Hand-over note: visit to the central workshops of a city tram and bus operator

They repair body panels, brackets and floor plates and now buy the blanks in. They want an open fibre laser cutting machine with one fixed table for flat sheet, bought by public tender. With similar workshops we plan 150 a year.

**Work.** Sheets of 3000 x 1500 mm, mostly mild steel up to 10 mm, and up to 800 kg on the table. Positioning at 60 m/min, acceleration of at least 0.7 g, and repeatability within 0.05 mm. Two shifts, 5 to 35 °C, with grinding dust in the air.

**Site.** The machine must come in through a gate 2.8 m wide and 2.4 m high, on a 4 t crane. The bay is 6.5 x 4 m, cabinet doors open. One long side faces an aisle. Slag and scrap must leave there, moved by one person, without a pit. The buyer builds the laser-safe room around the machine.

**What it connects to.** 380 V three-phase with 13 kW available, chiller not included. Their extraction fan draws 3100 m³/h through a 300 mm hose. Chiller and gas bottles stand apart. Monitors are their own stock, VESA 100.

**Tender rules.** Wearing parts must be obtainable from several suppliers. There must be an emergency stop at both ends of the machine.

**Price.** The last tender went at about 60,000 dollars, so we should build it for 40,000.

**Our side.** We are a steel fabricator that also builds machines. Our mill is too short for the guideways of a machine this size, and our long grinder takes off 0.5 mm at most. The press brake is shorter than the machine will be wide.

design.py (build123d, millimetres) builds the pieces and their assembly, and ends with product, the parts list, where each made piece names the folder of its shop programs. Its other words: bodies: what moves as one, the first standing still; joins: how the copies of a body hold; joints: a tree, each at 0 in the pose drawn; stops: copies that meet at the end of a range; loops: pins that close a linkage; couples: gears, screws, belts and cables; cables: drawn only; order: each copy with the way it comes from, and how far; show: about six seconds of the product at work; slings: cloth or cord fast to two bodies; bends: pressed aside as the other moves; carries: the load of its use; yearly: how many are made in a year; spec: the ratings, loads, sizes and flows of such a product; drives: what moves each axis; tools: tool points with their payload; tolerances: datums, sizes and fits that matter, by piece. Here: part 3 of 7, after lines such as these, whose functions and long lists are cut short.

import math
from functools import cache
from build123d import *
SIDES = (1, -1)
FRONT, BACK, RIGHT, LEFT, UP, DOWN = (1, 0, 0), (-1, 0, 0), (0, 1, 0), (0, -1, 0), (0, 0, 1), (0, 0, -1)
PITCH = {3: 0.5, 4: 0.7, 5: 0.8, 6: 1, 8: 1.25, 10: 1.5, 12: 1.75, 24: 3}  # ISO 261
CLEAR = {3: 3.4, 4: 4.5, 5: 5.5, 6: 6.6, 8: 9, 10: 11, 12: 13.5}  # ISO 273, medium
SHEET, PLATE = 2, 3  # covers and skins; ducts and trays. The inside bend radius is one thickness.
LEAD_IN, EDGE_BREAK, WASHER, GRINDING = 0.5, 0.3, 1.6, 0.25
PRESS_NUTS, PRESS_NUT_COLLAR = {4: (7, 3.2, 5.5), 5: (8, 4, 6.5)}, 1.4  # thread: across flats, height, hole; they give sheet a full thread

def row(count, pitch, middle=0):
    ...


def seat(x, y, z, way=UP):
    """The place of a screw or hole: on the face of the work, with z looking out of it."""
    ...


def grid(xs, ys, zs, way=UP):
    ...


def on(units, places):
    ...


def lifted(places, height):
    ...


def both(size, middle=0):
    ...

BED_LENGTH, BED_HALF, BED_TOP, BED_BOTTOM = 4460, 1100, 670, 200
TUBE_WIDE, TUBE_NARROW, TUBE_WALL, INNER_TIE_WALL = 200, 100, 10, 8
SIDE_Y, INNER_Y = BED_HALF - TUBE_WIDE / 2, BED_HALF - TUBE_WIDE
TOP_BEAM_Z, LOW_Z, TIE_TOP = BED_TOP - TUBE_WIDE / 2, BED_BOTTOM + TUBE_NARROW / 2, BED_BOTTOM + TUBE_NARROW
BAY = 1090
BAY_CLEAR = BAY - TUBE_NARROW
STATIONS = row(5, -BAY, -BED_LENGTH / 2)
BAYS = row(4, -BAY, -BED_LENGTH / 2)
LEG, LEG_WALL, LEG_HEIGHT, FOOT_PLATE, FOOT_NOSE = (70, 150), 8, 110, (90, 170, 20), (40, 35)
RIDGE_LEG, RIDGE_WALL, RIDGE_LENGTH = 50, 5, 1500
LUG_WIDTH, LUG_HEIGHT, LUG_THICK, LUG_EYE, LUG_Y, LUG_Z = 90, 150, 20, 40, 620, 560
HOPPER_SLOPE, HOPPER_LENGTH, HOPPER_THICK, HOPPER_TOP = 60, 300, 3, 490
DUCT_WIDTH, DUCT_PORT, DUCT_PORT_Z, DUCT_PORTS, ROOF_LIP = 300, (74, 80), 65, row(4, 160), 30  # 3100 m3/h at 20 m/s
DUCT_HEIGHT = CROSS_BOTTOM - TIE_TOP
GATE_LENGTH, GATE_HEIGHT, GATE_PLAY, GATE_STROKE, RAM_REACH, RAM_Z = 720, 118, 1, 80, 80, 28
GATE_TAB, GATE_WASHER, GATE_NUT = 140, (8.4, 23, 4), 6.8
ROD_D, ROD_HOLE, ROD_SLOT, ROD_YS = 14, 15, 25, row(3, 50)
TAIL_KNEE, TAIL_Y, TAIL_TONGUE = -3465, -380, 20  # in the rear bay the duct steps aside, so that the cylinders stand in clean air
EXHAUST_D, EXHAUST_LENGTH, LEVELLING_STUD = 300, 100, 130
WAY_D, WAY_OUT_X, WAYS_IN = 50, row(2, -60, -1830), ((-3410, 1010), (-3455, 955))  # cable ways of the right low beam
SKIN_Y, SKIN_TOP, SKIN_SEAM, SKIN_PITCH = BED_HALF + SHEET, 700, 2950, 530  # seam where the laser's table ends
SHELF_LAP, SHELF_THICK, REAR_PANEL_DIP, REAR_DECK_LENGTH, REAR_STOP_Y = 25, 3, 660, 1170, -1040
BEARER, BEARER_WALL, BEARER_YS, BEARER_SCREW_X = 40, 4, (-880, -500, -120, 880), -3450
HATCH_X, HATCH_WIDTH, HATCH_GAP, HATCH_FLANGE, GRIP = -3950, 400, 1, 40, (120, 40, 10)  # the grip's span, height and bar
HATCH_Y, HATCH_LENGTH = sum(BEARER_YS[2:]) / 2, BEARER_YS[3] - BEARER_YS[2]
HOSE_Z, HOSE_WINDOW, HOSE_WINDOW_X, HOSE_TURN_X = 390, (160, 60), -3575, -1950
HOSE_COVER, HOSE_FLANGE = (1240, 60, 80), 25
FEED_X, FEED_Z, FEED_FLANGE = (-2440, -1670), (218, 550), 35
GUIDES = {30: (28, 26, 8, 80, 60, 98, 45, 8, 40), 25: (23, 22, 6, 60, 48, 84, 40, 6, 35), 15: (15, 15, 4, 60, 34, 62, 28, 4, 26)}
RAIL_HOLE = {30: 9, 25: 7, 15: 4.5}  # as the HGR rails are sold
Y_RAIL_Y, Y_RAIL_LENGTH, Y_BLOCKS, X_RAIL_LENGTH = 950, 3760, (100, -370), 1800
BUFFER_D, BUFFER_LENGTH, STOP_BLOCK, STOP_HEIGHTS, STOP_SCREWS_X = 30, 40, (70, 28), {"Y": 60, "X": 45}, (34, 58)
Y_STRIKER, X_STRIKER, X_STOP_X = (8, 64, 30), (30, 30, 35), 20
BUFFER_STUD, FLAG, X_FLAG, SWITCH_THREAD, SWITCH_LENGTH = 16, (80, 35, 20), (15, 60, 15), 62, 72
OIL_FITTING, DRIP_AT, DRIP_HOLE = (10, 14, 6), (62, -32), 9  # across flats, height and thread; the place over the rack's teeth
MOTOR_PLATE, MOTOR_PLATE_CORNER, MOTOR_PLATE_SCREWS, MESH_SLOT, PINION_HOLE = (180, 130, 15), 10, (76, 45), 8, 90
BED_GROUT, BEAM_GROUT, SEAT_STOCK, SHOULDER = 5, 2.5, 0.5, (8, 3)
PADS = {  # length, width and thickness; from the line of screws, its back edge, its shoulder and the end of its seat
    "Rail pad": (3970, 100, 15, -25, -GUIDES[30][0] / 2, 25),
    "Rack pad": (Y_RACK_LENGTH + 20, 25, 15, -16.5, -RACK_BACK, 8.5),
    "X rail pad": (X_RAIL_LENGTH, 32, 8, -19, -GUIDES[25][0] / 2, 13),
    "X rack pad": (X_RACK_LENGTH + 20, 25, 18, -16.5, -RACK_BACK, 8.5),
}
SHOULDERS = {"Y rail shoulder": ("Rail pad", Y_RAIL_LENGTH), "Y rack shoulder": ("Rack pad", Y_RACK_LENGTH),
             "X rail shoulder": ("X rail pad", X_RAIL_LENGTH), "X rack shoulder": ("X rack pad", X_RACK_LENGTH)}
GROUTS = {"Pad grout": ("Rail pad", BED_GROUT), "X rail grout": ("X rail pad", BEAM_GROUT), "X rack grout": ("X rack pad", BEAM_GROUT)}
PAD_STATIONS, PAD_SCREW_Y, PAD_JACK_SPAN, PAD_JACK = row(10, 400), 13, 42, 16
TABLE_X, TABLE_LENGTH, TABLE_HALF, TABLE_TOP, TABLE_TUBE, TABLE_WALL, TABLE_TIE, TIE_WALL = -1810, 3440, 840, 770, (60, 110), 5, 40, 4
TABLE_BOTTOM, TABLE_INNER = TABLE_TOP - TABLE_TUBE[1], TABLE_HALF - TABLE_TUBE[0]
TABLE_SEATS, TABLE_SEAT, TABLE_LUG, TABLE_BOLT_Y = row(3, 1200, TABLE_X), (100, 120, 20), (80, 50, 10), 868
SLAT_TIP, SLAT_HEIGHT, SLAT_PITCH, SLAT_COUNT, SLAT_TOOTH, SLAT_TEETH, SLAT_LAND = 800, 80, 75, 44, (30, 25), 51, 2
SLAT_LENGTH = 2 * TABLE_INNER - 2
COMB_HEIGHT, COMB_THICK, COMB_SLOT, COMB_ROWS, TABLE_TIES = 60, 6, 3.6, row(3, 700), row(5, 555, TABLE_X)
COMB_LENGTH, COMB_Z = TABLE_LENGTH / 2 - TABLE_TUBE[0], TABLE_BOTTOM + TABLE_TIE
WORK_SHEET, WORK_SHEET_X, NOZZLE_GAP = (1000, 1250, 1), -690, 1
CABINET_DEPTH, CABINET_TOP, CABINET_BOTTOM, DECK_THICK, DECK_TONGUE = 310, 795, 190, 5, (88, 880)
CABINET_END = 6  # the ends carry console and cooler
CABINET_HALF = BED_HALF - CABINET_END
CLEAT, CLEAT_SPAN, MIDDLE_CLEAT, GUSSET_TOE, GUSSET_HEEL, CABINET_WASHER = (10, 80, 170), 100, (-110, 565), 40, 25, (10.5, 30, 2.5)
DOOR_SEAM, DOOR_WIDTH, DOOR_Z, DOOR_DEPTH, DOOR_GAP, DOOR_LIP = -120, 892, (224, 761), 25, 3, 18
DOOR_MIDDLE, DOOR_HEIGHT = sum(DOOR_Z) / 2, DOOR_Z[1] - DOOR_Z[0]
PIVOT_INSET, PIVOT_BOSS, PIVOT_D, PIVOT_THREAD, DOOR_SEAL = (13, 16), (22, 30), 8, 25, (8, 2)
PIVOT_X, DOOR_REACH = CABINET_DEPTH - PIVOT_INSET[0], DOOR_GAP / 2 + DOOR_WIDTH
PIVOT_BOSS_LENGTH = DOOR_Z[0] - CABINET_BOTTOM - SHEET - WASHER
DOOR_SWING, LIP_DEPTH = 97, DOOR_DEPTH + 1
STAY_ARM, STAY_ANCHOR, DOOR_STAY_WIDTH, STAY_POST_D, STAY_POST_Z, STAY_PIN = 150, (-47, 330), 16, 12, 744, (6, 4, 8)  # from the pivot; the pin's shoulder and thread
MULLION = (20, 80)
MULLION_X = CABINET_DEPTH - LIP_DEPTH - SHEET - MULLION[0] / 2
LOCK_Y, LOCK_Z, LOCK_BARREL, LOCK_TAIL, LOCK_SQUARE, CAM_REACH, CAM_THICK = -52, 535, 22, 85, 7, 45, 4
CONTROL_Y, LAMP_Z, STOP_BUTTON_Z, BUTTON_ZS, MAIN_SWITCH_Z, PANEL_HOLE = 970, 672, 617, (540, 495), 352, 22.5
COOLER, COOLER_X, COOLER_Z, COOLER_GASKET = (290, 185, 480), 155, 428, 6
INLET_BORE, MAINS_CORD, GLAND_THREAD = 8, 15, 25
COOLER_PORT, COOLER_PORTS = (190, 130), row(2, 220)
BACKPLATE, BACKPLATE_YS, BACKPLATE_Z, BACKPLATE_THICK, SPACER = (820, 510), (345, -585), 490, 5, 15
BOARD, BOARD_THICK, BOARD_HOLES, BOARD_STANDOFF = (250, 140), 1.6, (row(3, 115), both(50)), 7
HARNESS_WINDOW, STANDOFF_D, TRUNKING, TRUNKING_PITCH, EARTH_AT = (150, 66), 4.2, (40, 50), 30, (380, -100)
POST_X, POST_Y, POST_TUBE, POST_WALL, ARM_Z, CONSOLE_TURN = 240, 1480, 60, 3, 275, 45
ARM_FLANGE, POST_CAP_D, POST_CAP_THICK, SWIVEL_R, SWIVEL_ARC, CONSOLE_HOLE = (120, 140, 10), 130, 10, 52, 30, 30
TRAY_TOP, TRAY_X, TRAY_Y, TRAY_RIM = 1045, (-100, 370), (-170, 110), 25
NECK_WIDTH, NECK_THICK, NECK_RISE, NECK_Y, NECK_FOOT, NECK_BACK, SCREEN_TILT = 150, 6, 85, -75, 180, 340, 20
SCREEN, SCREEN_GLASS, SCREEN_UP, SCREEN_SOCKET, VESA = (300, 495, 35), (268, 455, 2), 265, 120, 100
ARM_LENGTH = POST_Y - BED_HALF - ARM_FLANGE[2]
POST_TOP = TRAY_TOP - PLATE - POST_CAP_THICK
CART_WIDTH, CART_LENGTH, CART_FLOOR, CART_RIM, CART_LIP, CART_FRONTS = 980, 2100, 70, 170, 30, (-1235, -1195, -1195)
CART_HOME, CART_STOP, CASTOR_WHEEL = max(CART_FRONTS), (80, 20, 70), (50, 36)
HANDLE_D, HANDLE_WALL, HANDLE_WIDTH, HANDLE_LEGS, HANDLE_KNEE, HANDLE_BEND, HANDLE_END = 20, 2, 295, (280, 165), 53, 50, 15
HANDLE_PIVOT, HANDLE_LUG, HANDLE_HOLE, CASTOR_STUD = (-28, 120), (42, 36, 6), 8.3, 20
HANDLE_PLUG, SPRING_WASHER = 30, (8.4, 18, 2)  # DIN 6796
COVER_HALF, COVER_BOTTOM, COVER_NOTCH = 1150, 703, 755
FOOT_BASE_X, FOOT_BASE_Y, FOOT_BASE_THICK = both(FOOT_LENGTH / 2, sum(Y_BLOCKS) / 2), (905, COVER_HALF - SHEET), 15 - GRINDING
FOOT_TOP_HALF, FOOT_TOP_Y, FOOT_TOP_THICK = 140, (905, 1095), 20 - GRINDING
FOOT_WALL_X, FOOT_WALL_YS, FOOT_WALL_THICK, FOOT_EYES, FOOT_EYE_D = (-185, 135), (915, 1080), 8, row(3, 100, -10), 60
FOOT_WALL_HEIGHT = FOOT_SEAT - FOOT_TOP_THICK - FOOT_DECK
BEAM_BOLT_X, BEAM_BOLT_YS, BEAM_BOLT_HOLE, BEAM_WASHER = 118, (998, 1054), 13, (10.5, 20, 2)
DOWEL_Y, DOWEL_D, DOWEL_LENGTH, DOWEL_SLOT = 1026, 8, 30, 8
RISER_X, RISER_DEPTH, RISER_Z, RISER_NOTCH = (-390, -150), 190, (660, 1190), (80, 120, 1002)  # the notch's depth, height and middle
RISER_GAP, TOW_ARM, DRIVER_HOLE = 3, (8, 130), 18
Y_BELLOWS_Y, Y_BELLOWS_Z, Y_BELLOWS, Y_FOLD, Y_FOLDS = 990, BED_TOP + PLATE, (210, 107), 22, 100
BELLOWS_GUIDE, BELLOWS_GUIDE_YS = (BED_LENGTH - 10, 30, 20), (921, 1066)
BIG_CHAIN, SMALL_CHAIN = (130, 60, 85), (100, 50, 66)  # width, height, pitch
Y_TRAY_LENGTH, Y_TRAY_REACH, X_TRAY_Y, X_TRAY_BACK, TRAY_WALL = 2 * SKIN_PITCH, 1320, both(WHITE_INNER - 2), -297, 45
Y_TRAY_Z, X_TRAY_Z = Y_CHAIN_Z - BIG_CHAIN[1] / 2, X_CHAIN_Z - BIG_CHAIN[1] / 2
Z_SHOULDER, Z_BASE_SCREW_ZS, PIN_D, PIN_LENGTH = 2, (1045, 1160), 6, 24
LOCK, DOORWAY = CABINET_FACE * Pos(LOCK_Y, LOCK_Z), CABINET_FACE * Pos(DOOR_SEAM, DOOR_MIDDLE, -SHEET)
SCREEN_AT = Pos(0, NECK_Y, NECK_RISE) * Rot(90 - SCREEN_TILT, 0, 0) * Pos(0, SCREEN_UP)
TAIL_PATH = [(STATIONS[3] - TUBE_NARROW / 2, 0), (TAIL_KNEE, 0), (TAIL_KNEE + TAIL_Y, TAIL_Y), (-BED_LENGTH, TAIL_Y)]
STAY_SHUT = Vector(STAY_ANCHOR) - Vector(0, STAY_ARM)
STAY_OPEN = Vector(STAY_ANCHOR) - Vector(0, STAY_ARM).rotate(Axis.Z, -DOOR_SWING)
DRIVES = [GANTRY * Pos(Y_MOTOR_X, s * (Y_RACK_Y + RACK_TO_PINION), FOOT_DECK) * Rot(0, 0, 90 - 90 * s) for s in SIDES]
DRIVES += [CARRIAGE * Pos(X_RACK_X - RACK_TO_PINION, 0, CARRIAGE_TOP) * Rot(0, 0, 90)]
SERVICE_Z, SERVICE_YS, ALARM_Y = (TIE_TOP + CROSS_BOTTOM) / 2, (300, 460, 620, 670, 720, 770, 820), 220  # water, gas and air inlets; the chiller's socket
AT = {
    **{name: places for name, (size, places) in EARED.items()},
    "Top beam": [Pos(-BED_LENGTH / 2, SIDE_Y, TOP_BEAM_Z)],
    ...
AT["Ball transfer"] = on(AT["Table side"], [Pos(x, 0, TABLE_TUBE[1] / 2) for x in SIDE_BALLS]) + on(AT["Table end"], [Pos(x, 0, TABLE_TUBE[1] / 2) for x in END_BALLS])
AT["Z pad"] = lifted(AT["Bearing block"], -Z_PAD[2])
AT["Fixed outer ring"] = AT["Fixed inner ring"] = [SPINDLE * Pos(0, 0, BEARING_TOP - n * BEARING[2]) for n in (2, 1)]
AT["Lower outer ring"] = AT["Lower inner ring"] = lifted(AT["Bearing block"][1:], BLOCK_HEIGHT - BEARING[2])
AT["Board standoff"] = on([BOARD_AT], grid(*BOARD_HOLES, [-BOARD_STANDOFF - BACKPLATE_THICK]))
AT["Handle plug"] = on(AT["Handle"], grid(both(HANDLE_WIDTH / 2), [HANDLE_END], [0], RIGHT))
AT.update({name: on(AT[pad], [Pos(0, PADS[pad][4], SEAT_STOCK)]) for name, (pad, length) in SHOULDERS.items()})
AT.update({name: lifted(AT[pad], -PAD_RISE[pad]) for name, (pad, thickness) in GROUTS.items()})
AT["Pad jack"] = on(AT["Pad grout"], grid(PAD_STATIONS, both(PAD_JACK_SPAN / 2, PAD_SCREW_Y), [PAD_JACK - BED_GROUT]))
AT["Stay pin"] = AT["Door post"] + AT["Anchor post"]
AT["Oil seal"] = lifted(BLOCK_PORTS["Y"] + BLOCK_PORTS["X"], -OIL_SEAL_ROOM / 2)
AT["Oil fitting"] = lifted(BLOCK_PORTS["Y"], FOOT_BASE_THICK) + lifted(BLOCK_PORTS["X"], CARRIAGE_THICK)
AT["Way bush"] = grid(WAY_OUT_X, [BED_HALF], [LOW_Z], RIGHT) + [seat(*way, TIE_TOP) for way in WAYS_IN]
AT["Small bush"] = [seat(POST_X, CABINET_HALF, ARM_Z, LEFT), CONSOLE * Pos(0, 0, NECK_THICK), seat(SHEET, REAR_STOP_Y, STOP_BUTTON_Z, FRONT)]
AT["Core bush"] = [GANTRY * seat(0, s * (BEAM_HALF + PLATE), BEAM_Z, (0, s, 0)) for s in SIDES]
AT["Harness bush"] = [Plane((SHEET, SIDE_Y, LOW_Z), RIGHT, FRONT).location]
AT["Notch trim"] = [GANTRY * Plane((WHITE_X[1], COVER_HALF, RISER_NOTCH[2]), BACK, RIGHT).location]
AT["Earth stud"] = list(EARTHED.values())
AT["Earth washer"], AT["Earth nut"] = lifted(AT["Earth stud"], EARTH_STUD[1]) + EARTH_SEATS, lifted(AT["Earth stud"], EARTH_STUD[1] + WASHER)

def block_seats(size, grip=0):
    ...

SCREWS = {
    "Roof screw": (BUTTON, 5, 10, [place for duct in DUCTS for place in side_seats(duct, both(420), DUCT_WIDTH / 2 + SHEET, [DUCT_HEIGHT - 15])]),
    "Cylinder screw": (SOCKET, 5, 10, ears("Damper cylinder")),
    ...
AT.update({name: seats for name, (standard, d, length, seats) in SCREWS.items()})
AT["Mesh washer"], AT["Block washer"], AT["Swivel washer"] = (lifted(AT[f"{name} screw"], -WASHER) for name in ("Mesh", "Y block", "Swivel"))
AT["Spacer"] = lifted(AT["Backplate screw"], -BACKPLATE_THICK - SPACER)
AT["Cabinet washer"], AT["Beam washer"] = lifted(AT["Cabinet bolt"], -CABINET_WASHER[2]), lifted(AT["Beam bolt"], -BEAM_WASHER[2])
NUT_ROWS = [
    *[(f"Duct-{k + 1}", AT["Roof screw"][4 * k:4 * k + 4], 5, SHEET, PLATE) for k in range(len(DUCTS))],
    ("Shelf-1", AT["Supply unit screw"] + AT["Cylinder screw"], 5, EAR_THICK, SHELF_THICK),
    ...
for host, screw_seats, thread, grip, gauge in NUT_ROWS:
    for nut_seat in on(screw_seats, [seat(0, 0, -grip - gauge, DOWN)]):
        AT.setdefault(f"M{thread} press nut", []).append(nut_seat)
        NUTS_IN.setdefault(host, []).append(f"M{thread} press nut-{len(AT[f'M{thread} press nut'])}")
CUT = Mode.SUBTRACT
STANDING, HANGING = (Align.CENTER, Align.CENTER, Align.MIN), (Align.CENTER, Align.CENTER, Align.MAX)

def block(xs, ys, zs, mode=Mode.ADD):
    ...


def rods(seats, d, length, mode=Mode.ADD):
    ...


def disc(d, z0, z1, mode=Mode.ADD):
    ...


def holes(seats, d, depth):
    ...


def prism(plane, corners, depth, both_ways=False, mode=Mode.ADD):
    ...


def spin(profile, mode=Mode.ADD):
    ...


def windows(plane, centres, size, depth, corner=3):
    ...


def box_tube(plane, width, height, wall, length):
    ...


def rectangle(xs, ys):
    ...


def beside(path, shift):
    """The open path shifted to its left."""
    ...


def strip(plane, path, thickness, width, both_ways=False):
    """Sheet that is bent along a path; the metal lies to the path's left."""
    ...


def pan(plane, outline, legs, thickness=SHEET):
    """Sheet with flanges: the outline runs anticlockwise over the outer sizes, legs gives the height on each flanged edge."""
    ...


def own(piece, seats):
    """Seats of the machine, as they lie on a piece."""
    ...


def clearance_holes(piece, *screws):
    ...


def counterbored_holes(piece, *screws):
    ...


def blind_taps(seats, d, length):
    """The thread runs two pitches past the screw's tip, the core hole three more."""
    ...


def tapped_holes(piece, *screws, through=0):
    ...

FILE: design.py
def press_nut_holes(piece):
    for sheet, seats, d, clamped, thickness in NUT_ROWS:
        if sheet == f"{piece}-1":
            holes(own(piece, lifted(seats, -clamped)), PRESS_NUTS[d][2], thickness)


def countersinks(seats, d):
    with Locations(*seats):
        CounterSinkHole(CLEAR[d] / 2, 1.12 * d, counter_sink_angle=90)


def pin_holes(piece, *pins, tight=False):
    """Reamed through: a pin is pressed into one piece, and the other slips over it."""
    rods(own(piece, lifted([place for name in pins for place in AT[name]], -PIN_LENGTH / 2)), PIN_D + (-0.02 if tight else 0.02), 2 * PIN_LENGTH, CUT)


def blind_pin_holes(piece, pins):
    with BuildPart(mode=Mode.PRIVATE) as cutter:
        spin([(0, -2 - 0.3 * PIN_D), (PIN_D / 2 - 0.01, -2), (PIN_D / 2 - 0.01, PIN_LENGTH), (0, PIN_LENGTH)])
    with Locations(*own(piece, AT[pins])):
        add(cutter.part, mode=CUT)


def oil_ways(piece, fittings, thickness):
    """M6 for the fitting; the core hole runs on to the O-ring of the block."""
    holes(own(piece, fittings), 6, OIL_FITTING[2] + 2)
    holes(own(piece, fittings), 6 - PITCH[6], thickness)


def bore(d, z0, z1, mouth=LEAD_IN):
    """A seat that opens upward, with its lead-in."""
    spin([(0, z0), (d / 2, z0), (d / 2, z1 - mouth), (d / 2 + mouth, z1), (0, z1)], CUT)


def break_edges(panel, axis):
    """The cut edges of a flat panel that a hand meets, on both its faces. Those of the bent covers and the carts are brushed by hand before coating, and drawn square"""
    faces = panel.faces().sort_by(axis)
    chamfer(faces[0].edges() + faces[-1].edges(), EDGE_BREAK)


def mirrored(wanted):
    if wanted:
        mirror(about=Plane.XZ, mode=Mode.REPLACE)


# Bed

def make_top_beam(name):
    with BuildPart() as beam:
        box_tube(Plane.YZ, TUBE_WIDE, TUBE_WIDE, TUBE_WALL, BED_LENGTH)
        tapped_holes(name, "Skin screw", "Feed cover screw", "Pad screw")
    return beam.part


def make_left_low_beam():
    with BuildPart() as beam:
        box_tube(Plane.YZ, TUBE_WIDE, TUBE_NARROW, TUBE_WALL, BED_LENGTH)
        tapped_holes("Left low beam", "Skin screw")
    return beam.part


def make_right_low_beam():
    """It is also the duct for the electric cables from the cabinet to the Y chain and the rear bay."""
    with BuildPart() as beam:
        box_tube(Plane.YZ, TUBE_WIDE, TUBE_NARROW, TUBE_WALL, BED_LENGTH)
        tapped_holes("Right low beam", "Skin screw", "Y tray screw")
        holes(own("Right low beam", AT["Way bush"]), WAY_D, TUBE_WALL)
    return beam.part


def make_post():
    with BuildPart() as post:
        box_tube(Plane.XY, TUBE_NARROW, TUBE_WIDE, TUBE_WALL, BED_TOP - TUBE_WIDE - TIE_TOP)
    return post.part


def make_front_post():
    with BuildPart() as post:
        add(make_post())
        tapped_holes("Front post", "Cleat bolt")
    return post.part


def make_leg():
    with BuildPart() as leg:
        box_tube(Plane.XY, *LEG, LEG_WALL, LEG_HEIGHT)
    return leg.part


def make_foot_plate():
    """Its nose leads the slag carts into their bays."""
    (width, length, thickness), (tip, nose) = FOOT_PLATE, FOOT_NOSE
    flank = [(tip / 2, -length / 2 - nose), (width / 2, 10 - length / 2), (width / 2, length / 2)]
    with BuildPart() as plate:
        prism(Plane.XY, flank + [(-x, y) for x, y in flank[::-1]], thickness)
        fillet(plate.edges().filter_by(Axis.Z), 10)
        disc(24, 0, thickness, CUT)  # M24
    return plate.part


def make_cross_member():
    with BuildPart() as member:
        box_tube(Plane.XZ, TUBE_NARROW, TUBE_WIDE, TUBE_WALL, 2 * INNER_Y)
    return member.part


def make_front_member():
    with BuildPart() as member:
        add(make_cross_member())
        tapped_holes("Front member", "Cabinet bolt", "Cleat bolt", "Backplate screw")
    return member.part


def make_rear_member():
    with BuildPart() as member:
        add(make_cross_member())
        tapped_holes("Rear member", "Rear panel screw", "Rear deck screw")
    return member.part


def make_tie(wall=INNER_TIE_WALL):
    with BuildPart() as tie:
        box_tube(Plane.XZ, TUBE_NARROW, TUBE_NARROW, wall, 2 * INNER_Y)
    return tie.part


def make_front_tie():
    with BuildPart() as tie:
        add(make_tie(TUBE_WALL))
        tapped_holes("Front tie", "Cabinet bolt", "Backplate screw")
    return tie.part


def make_rear_tie():
    with BuildPart() as tie:
        add(make_tie(TUBE_WALL))
        tapped_holes("Rear tie", "Rear panel screw")
    return tie.part


def make_ridge():
    """An angle on its toes, from which slag slides off."""
    with BuildPart() as ridge:
        prism(Plane.XZ, [(0, 0), (RIDGE_LEG, 0), (RIDGE_LEG, RIDGE_WALL), (RIDGE_WALL, RIDGE_WALL), (RIDGE_WALL, RIDGE_LEG), (0, RIDGE_LEG)], RIDGE_LENGTH / 2, True)
    return ridge.part


def make_lifting_lug():
    with BuildPart() as lug:
        Box(LUG_THICK, LUG_WIDTH, LUG_HEIGHT, align=STANDING)
        fillet(lug.edges().filter_by(Axis.X).group_by(Axis.Z)[-1], 30)
        holes([seat(LUG_THICK / 2, 0, LUG_HEIGHT - LUG_EYE, FRONT)], LUG_EYE, LUG_THICK)
    return lug.part


def make_hopper_end():
    with BuildPart() as plate:
        block(both((INNER_Y - DUCT_WIDTH / 2) / 2 - PLATE), (-HOPPER_LENGTH, 0), (0, HOPPER_THICK))
    return plate.part


def make_hopper_side():
    slope = math.radians(HOPPER_SLOPE)
    top = BAY_CLEAR / 2 - HOPPER_THICK / math.sin(slope)
    bottom = top - HOPPER_LENGTH * math.cos(slope)
    with BuildPart() as plate:
        prism(Plane.XY, [(-bottom, -HOPPER_LENGTH), (bottom, -HOPPER_LENGTH), (top, 0), (-top, 0)], HOPPER_THICK)
    return plate.part


def channel(half, height):
    return [(-half, height), (-half, 0), (half, 0), (half, height)]


def tail_edge(side):
    """The outside of one wall, with the duct on its left."""
    return beside(TAIL_PATH, -side * DUCT_WIDTH / 2)[::side]


def make_duct_tail():
    """The top of the duct in the rear bay; its tongue lies under the cross member."""
    with BuildPart() as top:
        prism(Plane.XY.offset(DUCT_HEIGHT - PLATE), tail_edge(1) + tail_edge(-1), PLATE)
        block((TAIL_PATH[0][0], TAIL_PATH[0][0] + TAIL_TONGUE), both(DUCT_WIDTH / 2 - PLATE - 0.5), (DUCT_HEIGHT - PLATE, DUCT_HEIGHT))
    return top.part


def tail_wall(side):
    strip(Plane.XY.offset(SHELF_THICK), tail_edge(side), PLATE, DUCT_HEIGHT - SHELF_THICK - PLATE)


def make_right_tail_wall():
    """The pull rods leave the duct through its slanted part; the suction keeps the dust in."""
    knee = beside(tail_edge(1), PLATE / 2)[1]
    with BuildPart() as wall:
        tail_wall(1)
        for y in ROD_YS:
            windows(Plane((knee.X - knee.Y + y, y, RAM_Z), (1, 1, 0), (1, -1, 0)), [(0, 0)], (ROD_SLOT, ROD_HOLE), PLATE, ROD_D / 2)
    return wall.part


def make_left_tail_wall():
    with BuildPart() as wall:
        tail_wall(-1)
    return wall.part


def make_bulkhead():
    """It shuts the rear bay off from the slag zones."""
    with BuildPart() as bulkhead:
        block((0, SHEET), both((INNER_Y - DUCT_WIDTH / 2) / 2), (0, DUCT_HEIGHT))
    return bulkhead.part


def make_duct():
    with BuildPart() as duct:
        strip(Plane.YZ.offset(BAY_CLEAR / 2 - BAY), channel(DUCT_WIDTH / 2, DUCT_HEIGHT), PLATE, BAY)
        windows(Plane.XZ, [(x + GATE_STROKE, DUCT_PORT_Z) for x in DUCT_PORTS], DUCT_PORT, DUCT_WIDTH)
        press_nut_holes("Duct")
    return duct.part


def make_duct_cap():
    with BuildPart() as cap:
        block((0, PLATE), both(DUCT_WIDTH / 2 + 5), (0, DUCT_HEIGHT))
    return cap.part


def make_duct_roof():
    half, eave = DUCT_WIDTH / 2 + SHEET, 2 * SHEET
    with BuildPart() as roof:
        strip(Plane.YZ, [(half, -ROOF_LIP), (half, eave), (0, eave + half), (-half, eave), (-half, -ROOF_LIP)], SHEET, BAY_CLEAR / 2 - 1, True)
        clearance_holes("Duct roof", "Roof screw")
    return roof.part


def make_damper_gate():
    """It slides in the duct, and lays its ports on the duct's or between them. Its tab also guides the rods of the gates ahead."""
    with BuildPart() as gate:
        pan(Plane.XY, rectangle(both(GATE_LENGTH / 2), both(DUCT_WIDTH / 2 - PLATE - GATE_PLAY)), {0: GATE_HEIGHT, 2: GATE_HEIGHT, 3: 2 * RAM_Z - 10})
        windows(Plane.XZ, [(x, DUCT_PORT_Z - PLATE) for x in DUCT_PORTS], DUCT_PORT, DUCT_WIDTH)
        for s in SIDES:  # the rod pulls on a tab, past which the fumes flow
            block(both(2 * SHEET, -GATE_LENGTH / 2), (s * GATE_TAB / 2, s * DUCT_WIDTH), (0, GATE_HEIGHT), CUT)
        holes(grid([SHEET - GATE_LENGTH / 2], ROD_YS, [RAM_Z - PLATE], FRONT), ROD_HOLE, SHEET)
    return gate.part


def make_pull_rod(length):
    with BuildPart() as rod:
        rods([seat(0, 0, 0, FRONT)], ROD_D, length)
        blind_taps([seat(0, 0, 0, BACK), seat(length, 0, 0, FRONT)], 8, 15)
    return rod.part


def guide_pad(name):
    length, width, thickness, back, shoulder, end = PADS[name]
    block(both(length / 2), (back, back + width), (SEAT_STOCK - thickness, SEAT_STOCK))
    block(both(length / 2), (shoulder, end), (0, SEAT_STOCK), CUT)


def make_rail_pad():
    """At each station a screw pulls it down on two jacks, which set it level before the grout is poured. The seats are masked from the paint."""
    with BuildPart() as pad:
        guide_pad("Rail pad")
        tapped_holes("Rail pad", "Y rail screw", "Y stop screw", through=80)
        holes(own("Rail pad", lifted(AT["Pad jack"], PAD_JACK)), 8, 2 * PAD_JACK)
        countersinks(grid(PAD_STATIONS, [PAD_SCREW_Y], [0]), 8)
    return pad.part


def make_rack_pad():
    with BuildPart() as pad:
        guide_pad("Rack pad")
        tapped_holes("Rack pad", "Y rack screw", through=40)
    return pad.part


def make_x_pad(name, screw):
    """The screws of rail or rack clamp it and its grout to the beam."""
    with BuildPart() as pad:
        guide_pad(name)
        holes(own(name, AT[screw]), RAIL_HOLE[25], SCREWS[screw][2])  # ISO 273, coarse
    return pad.part


def make_shoulder(name):
    """The datum edge of a rail or rack, stitch welded to its pad before that is set."""
    with BuildPart() as shoulder:
        block(both(SHOULDERS[name][1] / 2), (SEAT_STOCK - SHOULDER[0], 0), (0, SHOULDER[1]))
    return shoulder.part


def grout_bed(name, screw):
    pad, thickness = GROUTS[name]
    length, width, height, back = PADS[pad][:4]
    block(both(length / 2), (back, back + width), (-thickness, 0))
    clearance_holes(name, screw)


def make_pad_grout():
    with BuildPart() as grout:
        grout_bed("Pad grout", "Pad screw")
        holes(own("Pad grout", AT["Pad jack"]), CLEAR[8], PAD_JACK)
    return grout.part


def make_x_grout(name, screw):
    with BuildPart() as grout:
        grout_bed(name, screw)
    return grout.part


def make_bellows_guide():
    """A leg of the Y bellows slides on its broad flange and along its upright one."""
    length, width, height = BELLOWS_GUIDE
    with BuildPart() as guide:
        prism(Plane.YZ, [(0, 0), (width, 0), (width, PLATE), (PLATE, PLATE), (PLATE, height), (0, height)], length / 2, True)
    return guide.part


def make_cart_stop():
    with BuildPart() as stop:
        Box(*CART_STOP, align=HANGING)
    return stop.part


def make_limit_flag():
    with BuildPart() as flag:
        Box(*FLAG, align=STANDING)
    return flag.part


def stop_block(axis):
    """The whole face of its buffer meets a steel striker, clear of the guide blocks."""
    block((0, STOP_BLOCK[0]), both(STOP_BLOCK[1] / 2), (0, STOP_HEIGHTS[axis]))
    counterbored_holes(f"{axis} stop", f"{axis} stop screw")
    blind_taps(own(f"{axis} stop", AT[f"{axis} buffer"][:1]), 8, BUFFER_STUD)


def make_y_stop():
    with BuildPart() as stop:
        stop_block("Y")
    return stop.part


def make_x_stop():
    with BuildPart() as stop:
        stop_block("X")
    return stop.part


def make_y_striker():
    with BuildPart() as striker:
        block((0, Y_STRIKER[0]), both(Y_STRIKER[1] / 2), (-Y_STRIKER[2], 0))
        clearance_holes("Y striker", "Y striker screw")
    return striker.part


def make_x_striker():
    with BuildPart() as striker:
        Box(*X_STRIKER, align=HANGING)
        tapped_holes("X striker", "X striker screw")
    return striker.part


def make_x_flag():
    with BuildPart() as flag:
        Box(*X_FLAG, align=STANDING)
        countersinks(own("X flag", AT["X flag screw"][:2]), 5)
    return flag.part


def make_shelf():
    """The floor of the rear bay, welded down all round."""
    with BuildPart() as shelf:
        block((-BED_LENGTH, STATIONS[3]), both(INNER_Y - 1), (0, SHELF_THICK))
        block(both(BAY_CLEAR / 2 - 1, BAYS[3]), both(INNER_Y + SHELF_LAP), (0, SHELF_THICK))
        block((TAIL_PATH[0][0], STATIONS[3]), both(DUCT_WIDTH / 2), (0, SHELF_THICK), CUT)
        press_nut_holes("Shelf")
    return shelf.part


def make_bearer():
    with BuildPart() as bearer:
        box_tube(Plane.YZ, BEARER, BEARER, BEARER_WALL, BAY_CLEAR)
        tapped_holes("Bearer", "Bearer screw")
    return bearer.part


def make_rear_deck():
    with BuildPart() as deck:
        block((1, REAR_DECK_LENGTH), both(INNER_Y - 2), (0, PLATE))
        block(both(HATCH_WIDTH, BED_LENGTH + HATCH_X), (BEARER_YS[2], INNER_Y), (0, PLATE), CUT)
        break_edges(deck, Axis.Z)
        clearance_holes("Rear deck", "Rear deck screw", "Bearer screw")
    return deck.part


def make_hatch():
    """It carries a person, and lifts off for the source, the oil tank and the air filter. Its flanges drop between two bearers."""
    half_width, half_length = HATCH_WIDTH / 2 - HATCH_GAP, HATCH_LENGTH / 2 - HATCH_GAP
    with BuildPart() as hatch:
        pan(Plane((0, 0, 0), FRONT, DOWN), rectangle(both(half_width), both(half_length)), dict.fromkeys((1, 3), HATCH_FLANGE), PLATE)
        with GridLocations(2 * half_width, 2 * half_length, 2, 2):
            Box(4 * PLATE, BEARER, 2 * HATCH_FLANGE, mode=CUT)
        clearance_holes("Hatch", "Grip screw")
    return hatch.part

def make_rear_panel():
    with BuildPart() as panel:
        block((-PLATE, 0), both(SKIN_Y), (BED_BOTTOM, CABINET_TOP))
        windows(Plane.YZ, [(0, CABINET_TOP)], (2 * (Y_BELLOWS_Y - Y_BELLOWS[0] / 2), 2 * (CABINET_TOP - REAR_PANEL_DIP)), PLATE, 10)
        break_edges(panel, Axis.X)
        with BuildSketch(Plane.YZ) as outlet:
            with Locations((TAIL_Y, SERVICE_Z)):
                Circle(EXHAUST_D / 2 - PLATE)
                Rectangle(EXHAUST_D, DUCT_HEIGHT - 2 * PLATE, mode=Mode.INTERSECT)
        extrude(outlet.sketch, PLATE, both=True, mode=CUT)
        holes(own("Rear panel", AT["Service inlet"] + AT["Alarm socket"] + AT["Stop button"]), PANEL_HOLE, PLATE)
        clearance_holes("Rear panel", "Rear panel screw")
        press_nut_holes("Rear panel")
    return panel.part


def make_exhaust_spigot():
    with BuildPart() as spigot:
        disc(EXHAUST_D, 0, EXHAUST_LENGTH)
        disc(EXHAUST_D - 2 * PLATE, 0, EXHAUST_LENGTH, CUT)
    return spigot.part


def make_left_skin():
    with BuildPart() as skin:
        block((-SKIN_SEAM, 0), (-SHEET, 0), (BED_BOTTOM, SKIN_TOP))
        break_edges(skin, Axis.Y)
        clearance_holes("Left skin", "Skin screw")
    return skin.part


def make_right_skin():
    with BuildPart() as skin:
        add(make_left_skin())
        holes(grid(WAY_OUT_X, [0], [LOW_Z], RIGHT), WAY_D + 4, SHEET)
        press_nut_holes("Right skin")
    return skin.part


def make_rear_skin():
    with BuildPart() as skin:
        block((-BED_LENGTH, -SKIN_SEAM - 1), (-SHEET, 0), (BED_BOTTOM, SKIN_TOP))
        break_edges(skin, Axis.Y)
        clearance_holes("Rear skin", "Skin screw")
    return skin.part


def make_right_rear_skin():
    """The fiber's plug passes straight through its window."""
    with BuildPart() as skin:
        add(make_rear_skin())
        windows(Plane.XZ, [(HOSE_WINDOW_X, HOSE_Z)], HOSE_WINDOW, SHEET, 10)
        press_nut_holes("Right rear skin")
    return skin.part


def make_hose_cover():
    length, depth, height = HOSE_COVER
    flank = [(SHEET, -height / 2 - HOSE_FLANGE), (SHEET, -height / 2), (depth, -height / 2)]
    with BuildPart() as cover:
        strip(Plane.YZ, flank + [(y, -z) for y, z in flank[::-1]], SHEET, length / 2, True)
        clearance_holes("Hose cover", "Hose cover screw")
    return cover.part


def make_hose_cover_end():
    with BuildPart() as end:
        block((-SHEET, 0), (0, HOSE_COVER[1]), both(HOSE_COVER[2] / 2))
    return end.part


def make_feed_cover():
    """It boxes in fiber, hoses and cables from the skin to the foot of the Y chain."""
    (bottom, top), reach = FEED_Z, Y_TRAY_REACH + SHEET - SKIN_Y
    with BuildPart() as cover:
        strip(Plane.YZ, [(0, bottom), (reach, bottom), (reach, top), (SHEET, top), (SHEET, top + FEED_FLANGE)], SHEET, FEED_X[1] - FEED_X[0])
        clearance_holes("Feed cover", "Feed cover screw", "Feed wall screw")
    return cover.part


def make_feed_cover_front():
    with BuildPart() as end:
        block((0, SHEET), (0, Y_TRAY_REACH + SHEET - SKIN_Y), FEED_Z)
    return end.part


def make_feed_cover_back():
    """The chain passes under it."""
    with BuildPart() as end:
        block((0, SHEET), (0, Y_TRAY_REACH - SKIN_Y), (Y_TRAY_Z + BIG_CHAIN[1] + 8, FEED_Z[1] - SHEET))
        chamfer(end.edges().filter_by(Axis.X).group_by(Axis.Y)[-1], SHEET)
        block((0, SHEET), (0, HOSE_COVER[1] - SHEET), both(HOSE_COVER[2] / 2 - SHEET, HOSE_Z), CUT)
    return end.part


def make_y_tray():
    reach = Y_TRAY_REACH - SKIN_Y
    with BuildPart() as tray:
        strip(Plane.YZ, [(0, TRAY_WALL), (0, -PLATE), (reach, -PLATE), (reach, TRAY_WALL)], PLATE, Y_TRAY_LENGTH / 2 - 0.5, True)
        clearance_holes("Y tray", "Y tray screw")
        press_nut_holes("Y tray")
    return tray.part


# Table

def make_table_seat():
    with BuildPart() as table_seat:
        Box(*TABLE_SEAT, align=STANDING)
        tapped_holes("Table seat", "Table bolt")
    return table_seat.part


def make_table_lug():
    with BuildPart() as lug:
        Box(*TABLE_LUG, align=STANDING)
        clearance_holes("Table lug", "Table bolt")
    return lug.part


def make_table_side():
    with BuildPart() as side:
        box_tube(Plane.YZ, *TABLE_TUBE, TABLE_WALL, TABLE_LENGTH)
        tapped_holes("Table side", "Transfer screw")
    return side.part


def make_table_end():
    with BuildPart() as end:
        box_tube(Plane.YZ, *TABLE_TUBE, TABLE_WALL, 2 * TABLE_INNER)
        tapped_holes("Table end", "Transfer screw")
    return end.part


def make_table_tie():
    with BuildPart() as tie:
        box_tube(Plane.XZ, TABLE_TIE, TABLE_TIE, TIE_WALL, 2 * TABLE_INNER)
    return tie.part


def make_comb():
    with BuildPart() as comb:
        block((0, COMB_LENGTH), both(COMB_THICK / 2), (0, COMB_HEIGHT))
        with Locations(*[(SLAT_PITCH * (k + 0.5), 0, SLAT_TIP - SLAT_HEIGHT - COMB_Z) for k in range(SLAT_COUNT // 2)]):
            Box(COMB_SLOT, COMB_THICK, COMB_HEIGHT, align=STANDING, mode=CUT)
    return comb.part


def make_slat():
    """The teeth start a quarter pitch off the middle, so that slats laid end for end are staggered."""
    pitch, depth = SLAT_TOOTH
    root, tips = SLAT_HEIGHT - depth, row(SLAT_TEETH, -pitch, pitch / 4)
    teeth = [corner for y in tips for corner in ((y + pitch / 2, root), (y + SLAT_LAND / 2, SLAT_HEIGHT), (y - SLAT_LAND / 2, SLAT_HEIGHT))]
    with BuildPart() as slat:
        prism(Plane.YZ, [(-SLAT_LENGTH / 2, 0), (SLAT_LENGTH / 2, 0), (SLAT_LENGTH / 2, root), *teeth, (tips[-1] - pitch / 2, root), (-SLAT_LENGTH / 2, root)], PLATE / 2, True)
    return slat.part


def make_work_sheet():
    with BuildPart() as sheet:
        Box(*WORK_SHEET, align=STANDING)
    return sheet.part


# Cabinet

def shell(side):
    """Two halves, butt welded, since the brake is shorter than the cabinet"""
    name, reach = "Right shell" if side > 0 else "Left shell", CABINET_DEPTH - SHEET
    strip(Plane.XZ, [(reach, CABINET_TOP), (0, CABINET_TOP), (0, CABINET_BOTTOM), (reach, CABINET_BOTTOM)], SHEET, -side * CABINET_HALF)
    clearance_holes(name, "Cabinet bolt", "Cleat bolt", "Backplate screw")
    rods(own(name, AT["Pivot pin"]), CLEAR[10], SHEET, CUT)
    press_nut_holes(name)


def make_right_shell():
    with BuildPart() as half:
        shell(1)
        windows(Plane.YZ, [(SIDE_Y, LOW_Z)], HARNESS_WINDOW, SHEET, 10)
    return half.part


def make_left_shell():
    with BuildPart() as half:
        shell(-1)
        holes(AT["Small bush"][2:], CONSOLE_HOLE, SHEET)
    return half.part


def make_right_cabinet_end():
    with BuildPart() as end:
        block((0, CABINET_DEPTH - SHEET), (-CABINET_END, 0), (CABINET_BOTTOM, CABINET_TOP))
        holes(own("Right cabinet end", AT["Mains gland"]), GLAND_THREAD + 0.5, CABINET_END)
        holes(own("Right cabinet end", AT["Arm flange"]), CONSOLE_HOLE, CABINET_END)
        clearance_holes("Right cabinet end", "Arm screw")
    return end.part


def make_left_cabinet_end():
    with BuildPart() as end:
        block((0, CABINET_DEPTH - SHEET), (-CABINET_END, 0), (CABINET_BOTTOM, CABINET_TOP))
        windows(Plane.XZ, [(COOLER_X, COOLER_Z + z) for z in COOLER_PORTS], COOLER_PORT, CABINET_END, 10)
        holes(own("Left cabinet end", AT["Room socket"]), PANEL_HOLE, CABINET_END)
        clearance_holes("Left cabinet end", "Cooler screw")
    return end.part


def make_cleat():
    """It is welded to an end of the cabinet or to the gusset, and bolts that to the bed."""
    with BuildPart() as cleat:
        block((0, CLEAT[0]), both(CLEAT[1] / 2), both(CLEAT[2] / 2))
        clearance_holes("Cleat", "Cleat bolt")
    return cleat.part


def make_gusset():
    """It carries the middle of the deck; the wiring passes under its heel."""
    bottom, top, front = MIDDLE_CLEAT[1] - CLEAT[2] / 2, CABINET_TOP - SHEET, MULLION_X - MULLION[0] / 2
    with BuildPart() as gusset:
        prism(Plane.XZ, [(SHEET, bottom), (GUSSET_HEEL, bottom), (GUSSET_HEEL, bottom + GUSSET_TOE), (front, top - GUSSET_TOE), (front, top), (4 * SHEET, top), (SHEET, top - 3 * SHEET)], CABINET_END)
    return gusset.part


def make_cabinet_front():
    with BuildPart() as front:
        block(both(BED_HALF), (CABINET_BOTTOM, CABINET_TOP), (0, SHEET))
        windows(Plane.XY, [(DOOR_SEAM, DOOR_MIDDLE)], (2 * (DOOR_REACH + DOOR_GAP), DOOR_HEIGHT + 2 * DOOR_GAP), SHEET, 2)
        break_edges(front, Axis.Z)
        holes(grid([CONTROL_Y], (LAMP_Z, STOP_BUTTON_Z, *BUTTON_ZS, MAIN_SWITCH_Z), [SHEET]), PANEL_HOLE, SHEET)
        clearance_holes("Cabinet front", "Knob screw")
    return front.part


def make_mullion():
    with BuildPart() as mullion:
        box_tube(Plane.XY, *MULLION, SHEET, CABINET_TOP - CABINET_BOTTOM - 2 * SHEET)
    return mullion.part


def make_pivot_boss():
    """It is welded into the corner between shell and front."""
    with BuildPart() as boss:
        Box(*PIVOT_BOSS, PIVOT_BOSS_LENGTH, align=HANGING)
        disc(10, -PIVOT_BOSS_LENGTH, 0, CUT)  # M10
    return boss.part


DOOR_PLANE = Plane((0, 0, 0), RIGHT, BACK)


def make_right_door():
    with BuildPart() as door:
        pan(DOOR_PLANE, rectangle((0, DOOR_WIDTH), both(DOOR_HEIGHT / 2)), dict.fromkeys(range(4), DOOR_DEPTH))
        holes(own("Right door", AT["Pivot pin"][:2]), PIVOT_D + 0.3, 2 * PIVOT_BOSS_LENGTH)
        holes(own("Right door", [LOCK]), LOCK_BARREL + 0.5, SHEET)
        clearance_holes("Right door", "Lock screw")
    return door.part


def make_left_door():
    """Its lip lies behind the right door, whose lock holds both."""
    with BuildPart() as door:
        pan(DOOR_PLANE, rectangle((0, DOOR_WIDTH - 2 * SHEET), both(DOOR_HEIGHT / 2)), dict.fromkeys((0, 2, 3), DOOR_DEPTH))
        strip(Plane.XY, [(0, DOOR_WIDTH / 2), (0, DOOR_WIDTH), (-LIP_DEPTH, DOOR_WIDTH), (-LIP_DEPTH, DOOR_WIDTH + DOOR_LIP)], SHEET, DOOR_HEIGHT / 2 - 2 * SHEET, True)
        holes(own("Left door", AT["Pivot pin"][2:]), PIVOT_D + 0.3, 2 * PIVOT_BOSS_LENGTH)
    return door.part


def make_door_stay():
    """The end of its slot stops the door before the heel meets the seal."""
    pin, shut, opened = STAY_PIN[0], STAY_SHUT.length - 4, STAY_OPEN.length - 0.1
    with BuildPart() as stay:
        with BuildSketch():
            SlotCenterPoint((opened / 2, 0), (opened + 2, 0), DOOR_STAY_WIDTH)
            Circle(pin / 2 + 0.1, mode=CUT)
            SlotCenterPoint(((shut + opened) / 2, 0), (opened, 0), pin + 0.3, mode=CUT)
        extrude(amount=PLATE)
    return stay.part


def stay_post(top):
    disc(STAY_POST_D, STAY_POST_Z - top, 0)
    blind_taps([seat(0, 0, 0)], 5, STAY_PIN[2])


def make_door_post():
    with BuildPart() as post:
        stay_post(DOOR_Z[1] - SHEET)
    return post.part


def make_anchor_post():
    with BuildPart() as post:
        stay_post(CABINET_TOP - SHEET)
    return post.part


def make_lock_cam():
    with BuildPart() as cam:
        with BuildSketch():
            with Locations((-CAM_REACH / 2, 0)):
                SlotCenterToCenter(CAM_REACH, 20)
            Rectangle(LOCK_SQUARE + 0.2, LOCK_SQUARE + 0.2, mode=CUT)
        extrude(amount=CAM_THICK)
    return cam.part


def make_deck():
    with BuildPart() as deck:
        block((0, CABINET_DEPTH), both(BED_HALF), (0, DECK_THICK))
        block((-DECK_TONGUE[0], 0), both(DECK_TONGUE[1]), (0, DECK_THICK))
        break_edges(deck, Axis.Z)
        countersinks(own("Deck", AT["Deck screw"]), 5)
    return deck.part


def backplate(name):
    Box(*BACKPLATE, BACKPLATE_THICK, align=HANGING)
    clearance_holes(name, "Backplate screw")
    tapped_holes(name, "Device screw", "Hat rail screw", "Trunking screw")


def make_left_backplate():
    with BuildPart() as plate:
        backplate("Left backplate")
    return plate.part


def make_right_backplate():
    with BuildPart() as plate:
        backplate("Right backplate")
        rods(own("Right backplate", AT["Board standoff"]), STANDOFF_D, BACKPLATE_THICK, CUT)
    return plate.part


def make_interface_board():
    with BuildPart() as board:
        Box(*BOARD, BOARD_THICK, align=STANDING)
        holes(grid(*BOARD_HOLES, [BOARD_THICK]), 3.2, BOARD_THICK)
    return board.part


# Console

MITRE = Plane((0, 0, 0), FRONT, (0, 1, 1))


def make_arm_flange():
    with BuildPart() as flange:
        Box(*ARM_FLANGE, align=STANDING)
        fillet(flange.edges().filter_by(Axis.Z), 8)
        disc(CONSOLE_HOLE, 0, ARM_FLANGE[2], CUT)
        tapped_holes("Arm flange", "Arm screw")
    return flange.part


def make_console_arm():
    with BuildPart() as arm:
        box_tube(Plane.XZ, POST_TUBE, POST_TUBE, POST_WALL, 2 * ARM_LENGTH)
        split(bisect_by=MITRE, keep=Keep.BOTTOM)
    return arm.part


def make_console_post():
    with BuildPart() as post:
        box_tube(Plane.XY, POST_TUBE, POST_TUBE, POST_WALL, 2 * (POST_TOP - ARM_Z))
        split(bisect_by=MITRE, keep=Keep.TOP)
    return post.part


def make_post_cap():
    with BuildPart() as cap:
        disc(POST_CAP_D, 0, POST_CAP_THICK)
        disc(CONSOLE_HOLE, 0, POST_CAP_THICK, CUT)
        tapped_holes("Post cap", "Swivel screw")
    return cap.part


def swivel_slots():
    """Two screws in arcs clamp the console at the angle that the operator likes."""
    with BuildSketch() as slots:
        for start in (-SWIVEL_ARC, 180 - SWIVEL_ARC):
            SlotArc(Edge.make_circle(SWIVEL_R, start_angle=start, end_angle=start + 2 * SWIVEL_ARC), CLEAR[8])
        Circle(CONSOLE_HOLE / 2)
    extrude(slots.sketch, NECK_THICK, both=True, mode=CUT)


def make_keyboard_tray():
    with BuildPart() as tray:
        pan(Plane((0, 0, 0), FRONT, DOWN), rectangle(TRAY_X, (-TRAY_Y[1], -TRAY_Y[0])), dict.fromkeys(range(4), TRAY_RIM), PLATE)
        swivel_slots()
    return tray.part


def make_screen_neck():
    tilt = math.radians(SCREEN_TILT)
    top = (NECK_Y + NECK_BACK * math.sin(tilt), NECK_RISE + NECK_BACK * math.cos(tilt))
    with BuildPart() as neck:
        strip(Plane.YZ, [top, (NECK_Y, NECK_RISE), (NECK_Y, 0), (NECK_Y + NECK_FOOT, 0)], NECK_THICK, NECK_WIDTH / 2, True)
        swivel_slots()
        holes([SCREEN_AT * Pos(0, -SCREEN_SOCKET)], CONSOLE_HOLE, NECK_THICK)
        clearance_holes("Screen neck", "Screen screw")
    return neck.part


# Slag carts

def make_cart_pan():
    path = [(-CART_LIP, CART_RIM - PLATE), (0, CART_RIM - PLATE), (0, CART_FLOOR), (CART_LENGTH, CART_FLOOR), (CART_LENGTH, CART_RIM)]
    with BuildPart() as cart:
        strip(Plane.YZ, path, PLATE, CART_WIDTH / 2 - PLATE, True)
        holes(own("Cart pan", AT["Castor nut"][:4]), CLEAR[12], PLATE)
    return cart.part


def make_cart_side():
    with BuildPart() as side:
        block((0, PLATE), (0, CART_LENGTH), (CART_FLOOR, CART_RIM))
    return side.part


def make_handle_lug():
    length, height, thickness = HANDLE_LUG
    with BuildPart() as lug:
        block(both(thickness / 2), (-HANDLE_PIVOT[0] - length, -HANDLE_PIVOT[0]), both(height / 2))
        fillet(lug.edges().filter_by(Axis.X).group_by(Axis.Y)[0], 12)
        holes([seat(thickness / 2, 0, 0, FRONT)], HANDLE_HOLE, thickness)
    return lug.part


def make_handle():
    knee = math.radians(HANDLE_KNEE)
    leg = [(HANDLE_END, 0), (-HANDLE_LEGS[0], 0), (-HANDLE_LEGS[0] - HANDLE_LEGS[1] * math.cos(knee), HANDLE_LEGS[1] * math.sin(knee))]
    with BuildPart() as handle:
        with BuildLine() as path:
            FilletPolyline(*[(-HANDLE_WIDTH / 2, *p) for p in leg], *[(HANDLE_WIDTH / 2, *p) for p in leg[::-1]], radius=HANDLE_BEND)
        with BuildSketch(Plane((-HANDLE_WIDTH / 2, HANDLE_END, 0), z_dir=LEFT)):
            Circle(HANDLE_D / 2)
            Circle(HANDLE_D / 2 - HANDLE_WALL, mode=CUT)
        sweep(path=path.wire())
        holes([seat(HANDLE_WIDTH, 0, 0, FRONT)], HANDLE_HOLE, 2 * HANDLE_WIDTH)
    return handle.part


def make_handle_plug():
    """It closes the tube, and gives the pivot bolt solid metal to clamp."""
    with BuildPart() as plug:
        disc(HANDLE_D - 2 * HANDLE_WALL, -HANDLE_PLUG, 0)
        holes(own("Handle plug", AT["Handle bolt"][1:2]), HANDLE_HOLE, 2 * HANDLE_D)
    return plug.part


# Gantry

def foot_base(side):
    """Its underside is ground after welding, so that both guide blocks lie in one plane."""
    name = "Right foot base" if side > 0 else "Left foot base"
    block(FOOT_BASE_X, [side * (y - Y_RAIL_Y) for y in FOOT_BASE_Y], (0, FOOT_BASE_THICK))
    holes(own(name, DRIVES[:2]), PINION_HOLE, FOOT_BASE_THICK)
    holes(own(name, AT["Y switch nut"][::2]), CLEAR[12], FOOT_BASE_THICK)
    oil_ways(name, AT["Oil fitting"], FOOT_BASE_THICK)
    holes(own(name, AT["Drip fitting"]), DRIP_HOLE, MOTOR_PLATE[2] + FOOT_BASE_THICK)
    clearance_holes(name, "Y block screw")
    tapped_holes(name, "Mesh screw", "End cover screw", "Motor cover screw", "Y striker screw")
    tapped_holes(name, "Mesh block screw", "Distributor screw", through=30)


def make_right_foot_base():
    with BuildPart() as base:
        foot_base(1)
    return base.part


def make_left_foot_base():
    with BuildPart() as base:
        foot_base(-1)
    return base.part


def make_foot_wall():
    back, front = FOOT_WALL_X
    with BuildPart() as wall:
        prism(Plane.XZ, [(back, 0), (front, 0), (front, FOOT_WALL_HEIGHT), (-front, FOOT_WALL_HEIGHT), (back, FOOT_WALL_HEIGHT / 2)], FOOT_WALL_THICK / 2, True)
        holes(grid(FOOT_EYES, [FOOT_WALL_THICK / 2], [FOOT_WALL_HEIGHT / 2], RIGHT), FOOT_EYE_D, FOOT_WALL_THICK)
    return wall.part


def make_foot_rib():
    with BuildPart() as rib:
        Box(FOOT_WALL_THICK, FOOT_WALL_YS[1] - FOOT_WALL_YS[0] - FOOT_WALL_THICK, FOOT_WALL_HEIGHT, align=STANDING)
        holes([seat(FOOT_WALL_THICK / 2, 0, FOOT_WALL_HEIGHT / 2, FRONT)], FOOT_EYE_D, FOOT_WALL_THICK)
    return rib.part


def make_foot_top():
    """The right foot takes its dowel in the hole. The left one is turned round and takes it in the slot, so that the beam finds its own length."""
    with BuildPart() as top:
        block(both(FOOT_TOP_HALF), [y - Y_RAIL_Y for y in FOOT_TOP_Y], (0, FOOT_TOP_THICK))
        for x in both(Y_BLOCKS[0]):  # for the driver, whichever end is in front
            holes(on([Pos(x, 0, FOOT_TOP_THICK - GUIDES[30][6])], block_seats(30)), DRIVER_HOLE, FOOT_TOP_THICK)
        rods([seat(BEAM_BOLT_X, DOWEL_Y - Y_RAIL_Y, 0)], DOWEL_D + 0.02, FOOT_TOP_THICK, CUT)
        with BuildSketch():
            with Locations((-BEAM_BOLT_X, DOWEL_Y - Y_RAIL_Y)):
                SlotCenterToCenter(DOWEL_SLOT, DOWEL_D + 0.04, rotation=90)
        extrude(amount=FOOT_TOP_THICK, mode=CUT)
        tapped_holes("Foot top", "Beam bolt", through=45)
    return top.part


def make_tow_arm():
    """It is welded to the right foot, and tows the riser with the Y chain."""
    with BuildPart() as arm:
        block((0, TOW_ARM[0]), (FOOT_WALL_YS[1] + FOOT_WALL_THICK / 2, COVER_HALF + RISER_DEPTH - 10), (0, TOW_ARM[1]))
        fillet(arm.edges().filter_by(Axis.X).group_by(Axis.Y)[-1], 8)
        clearance_holes("Tow arm", "Riser screw")
    return arm.part
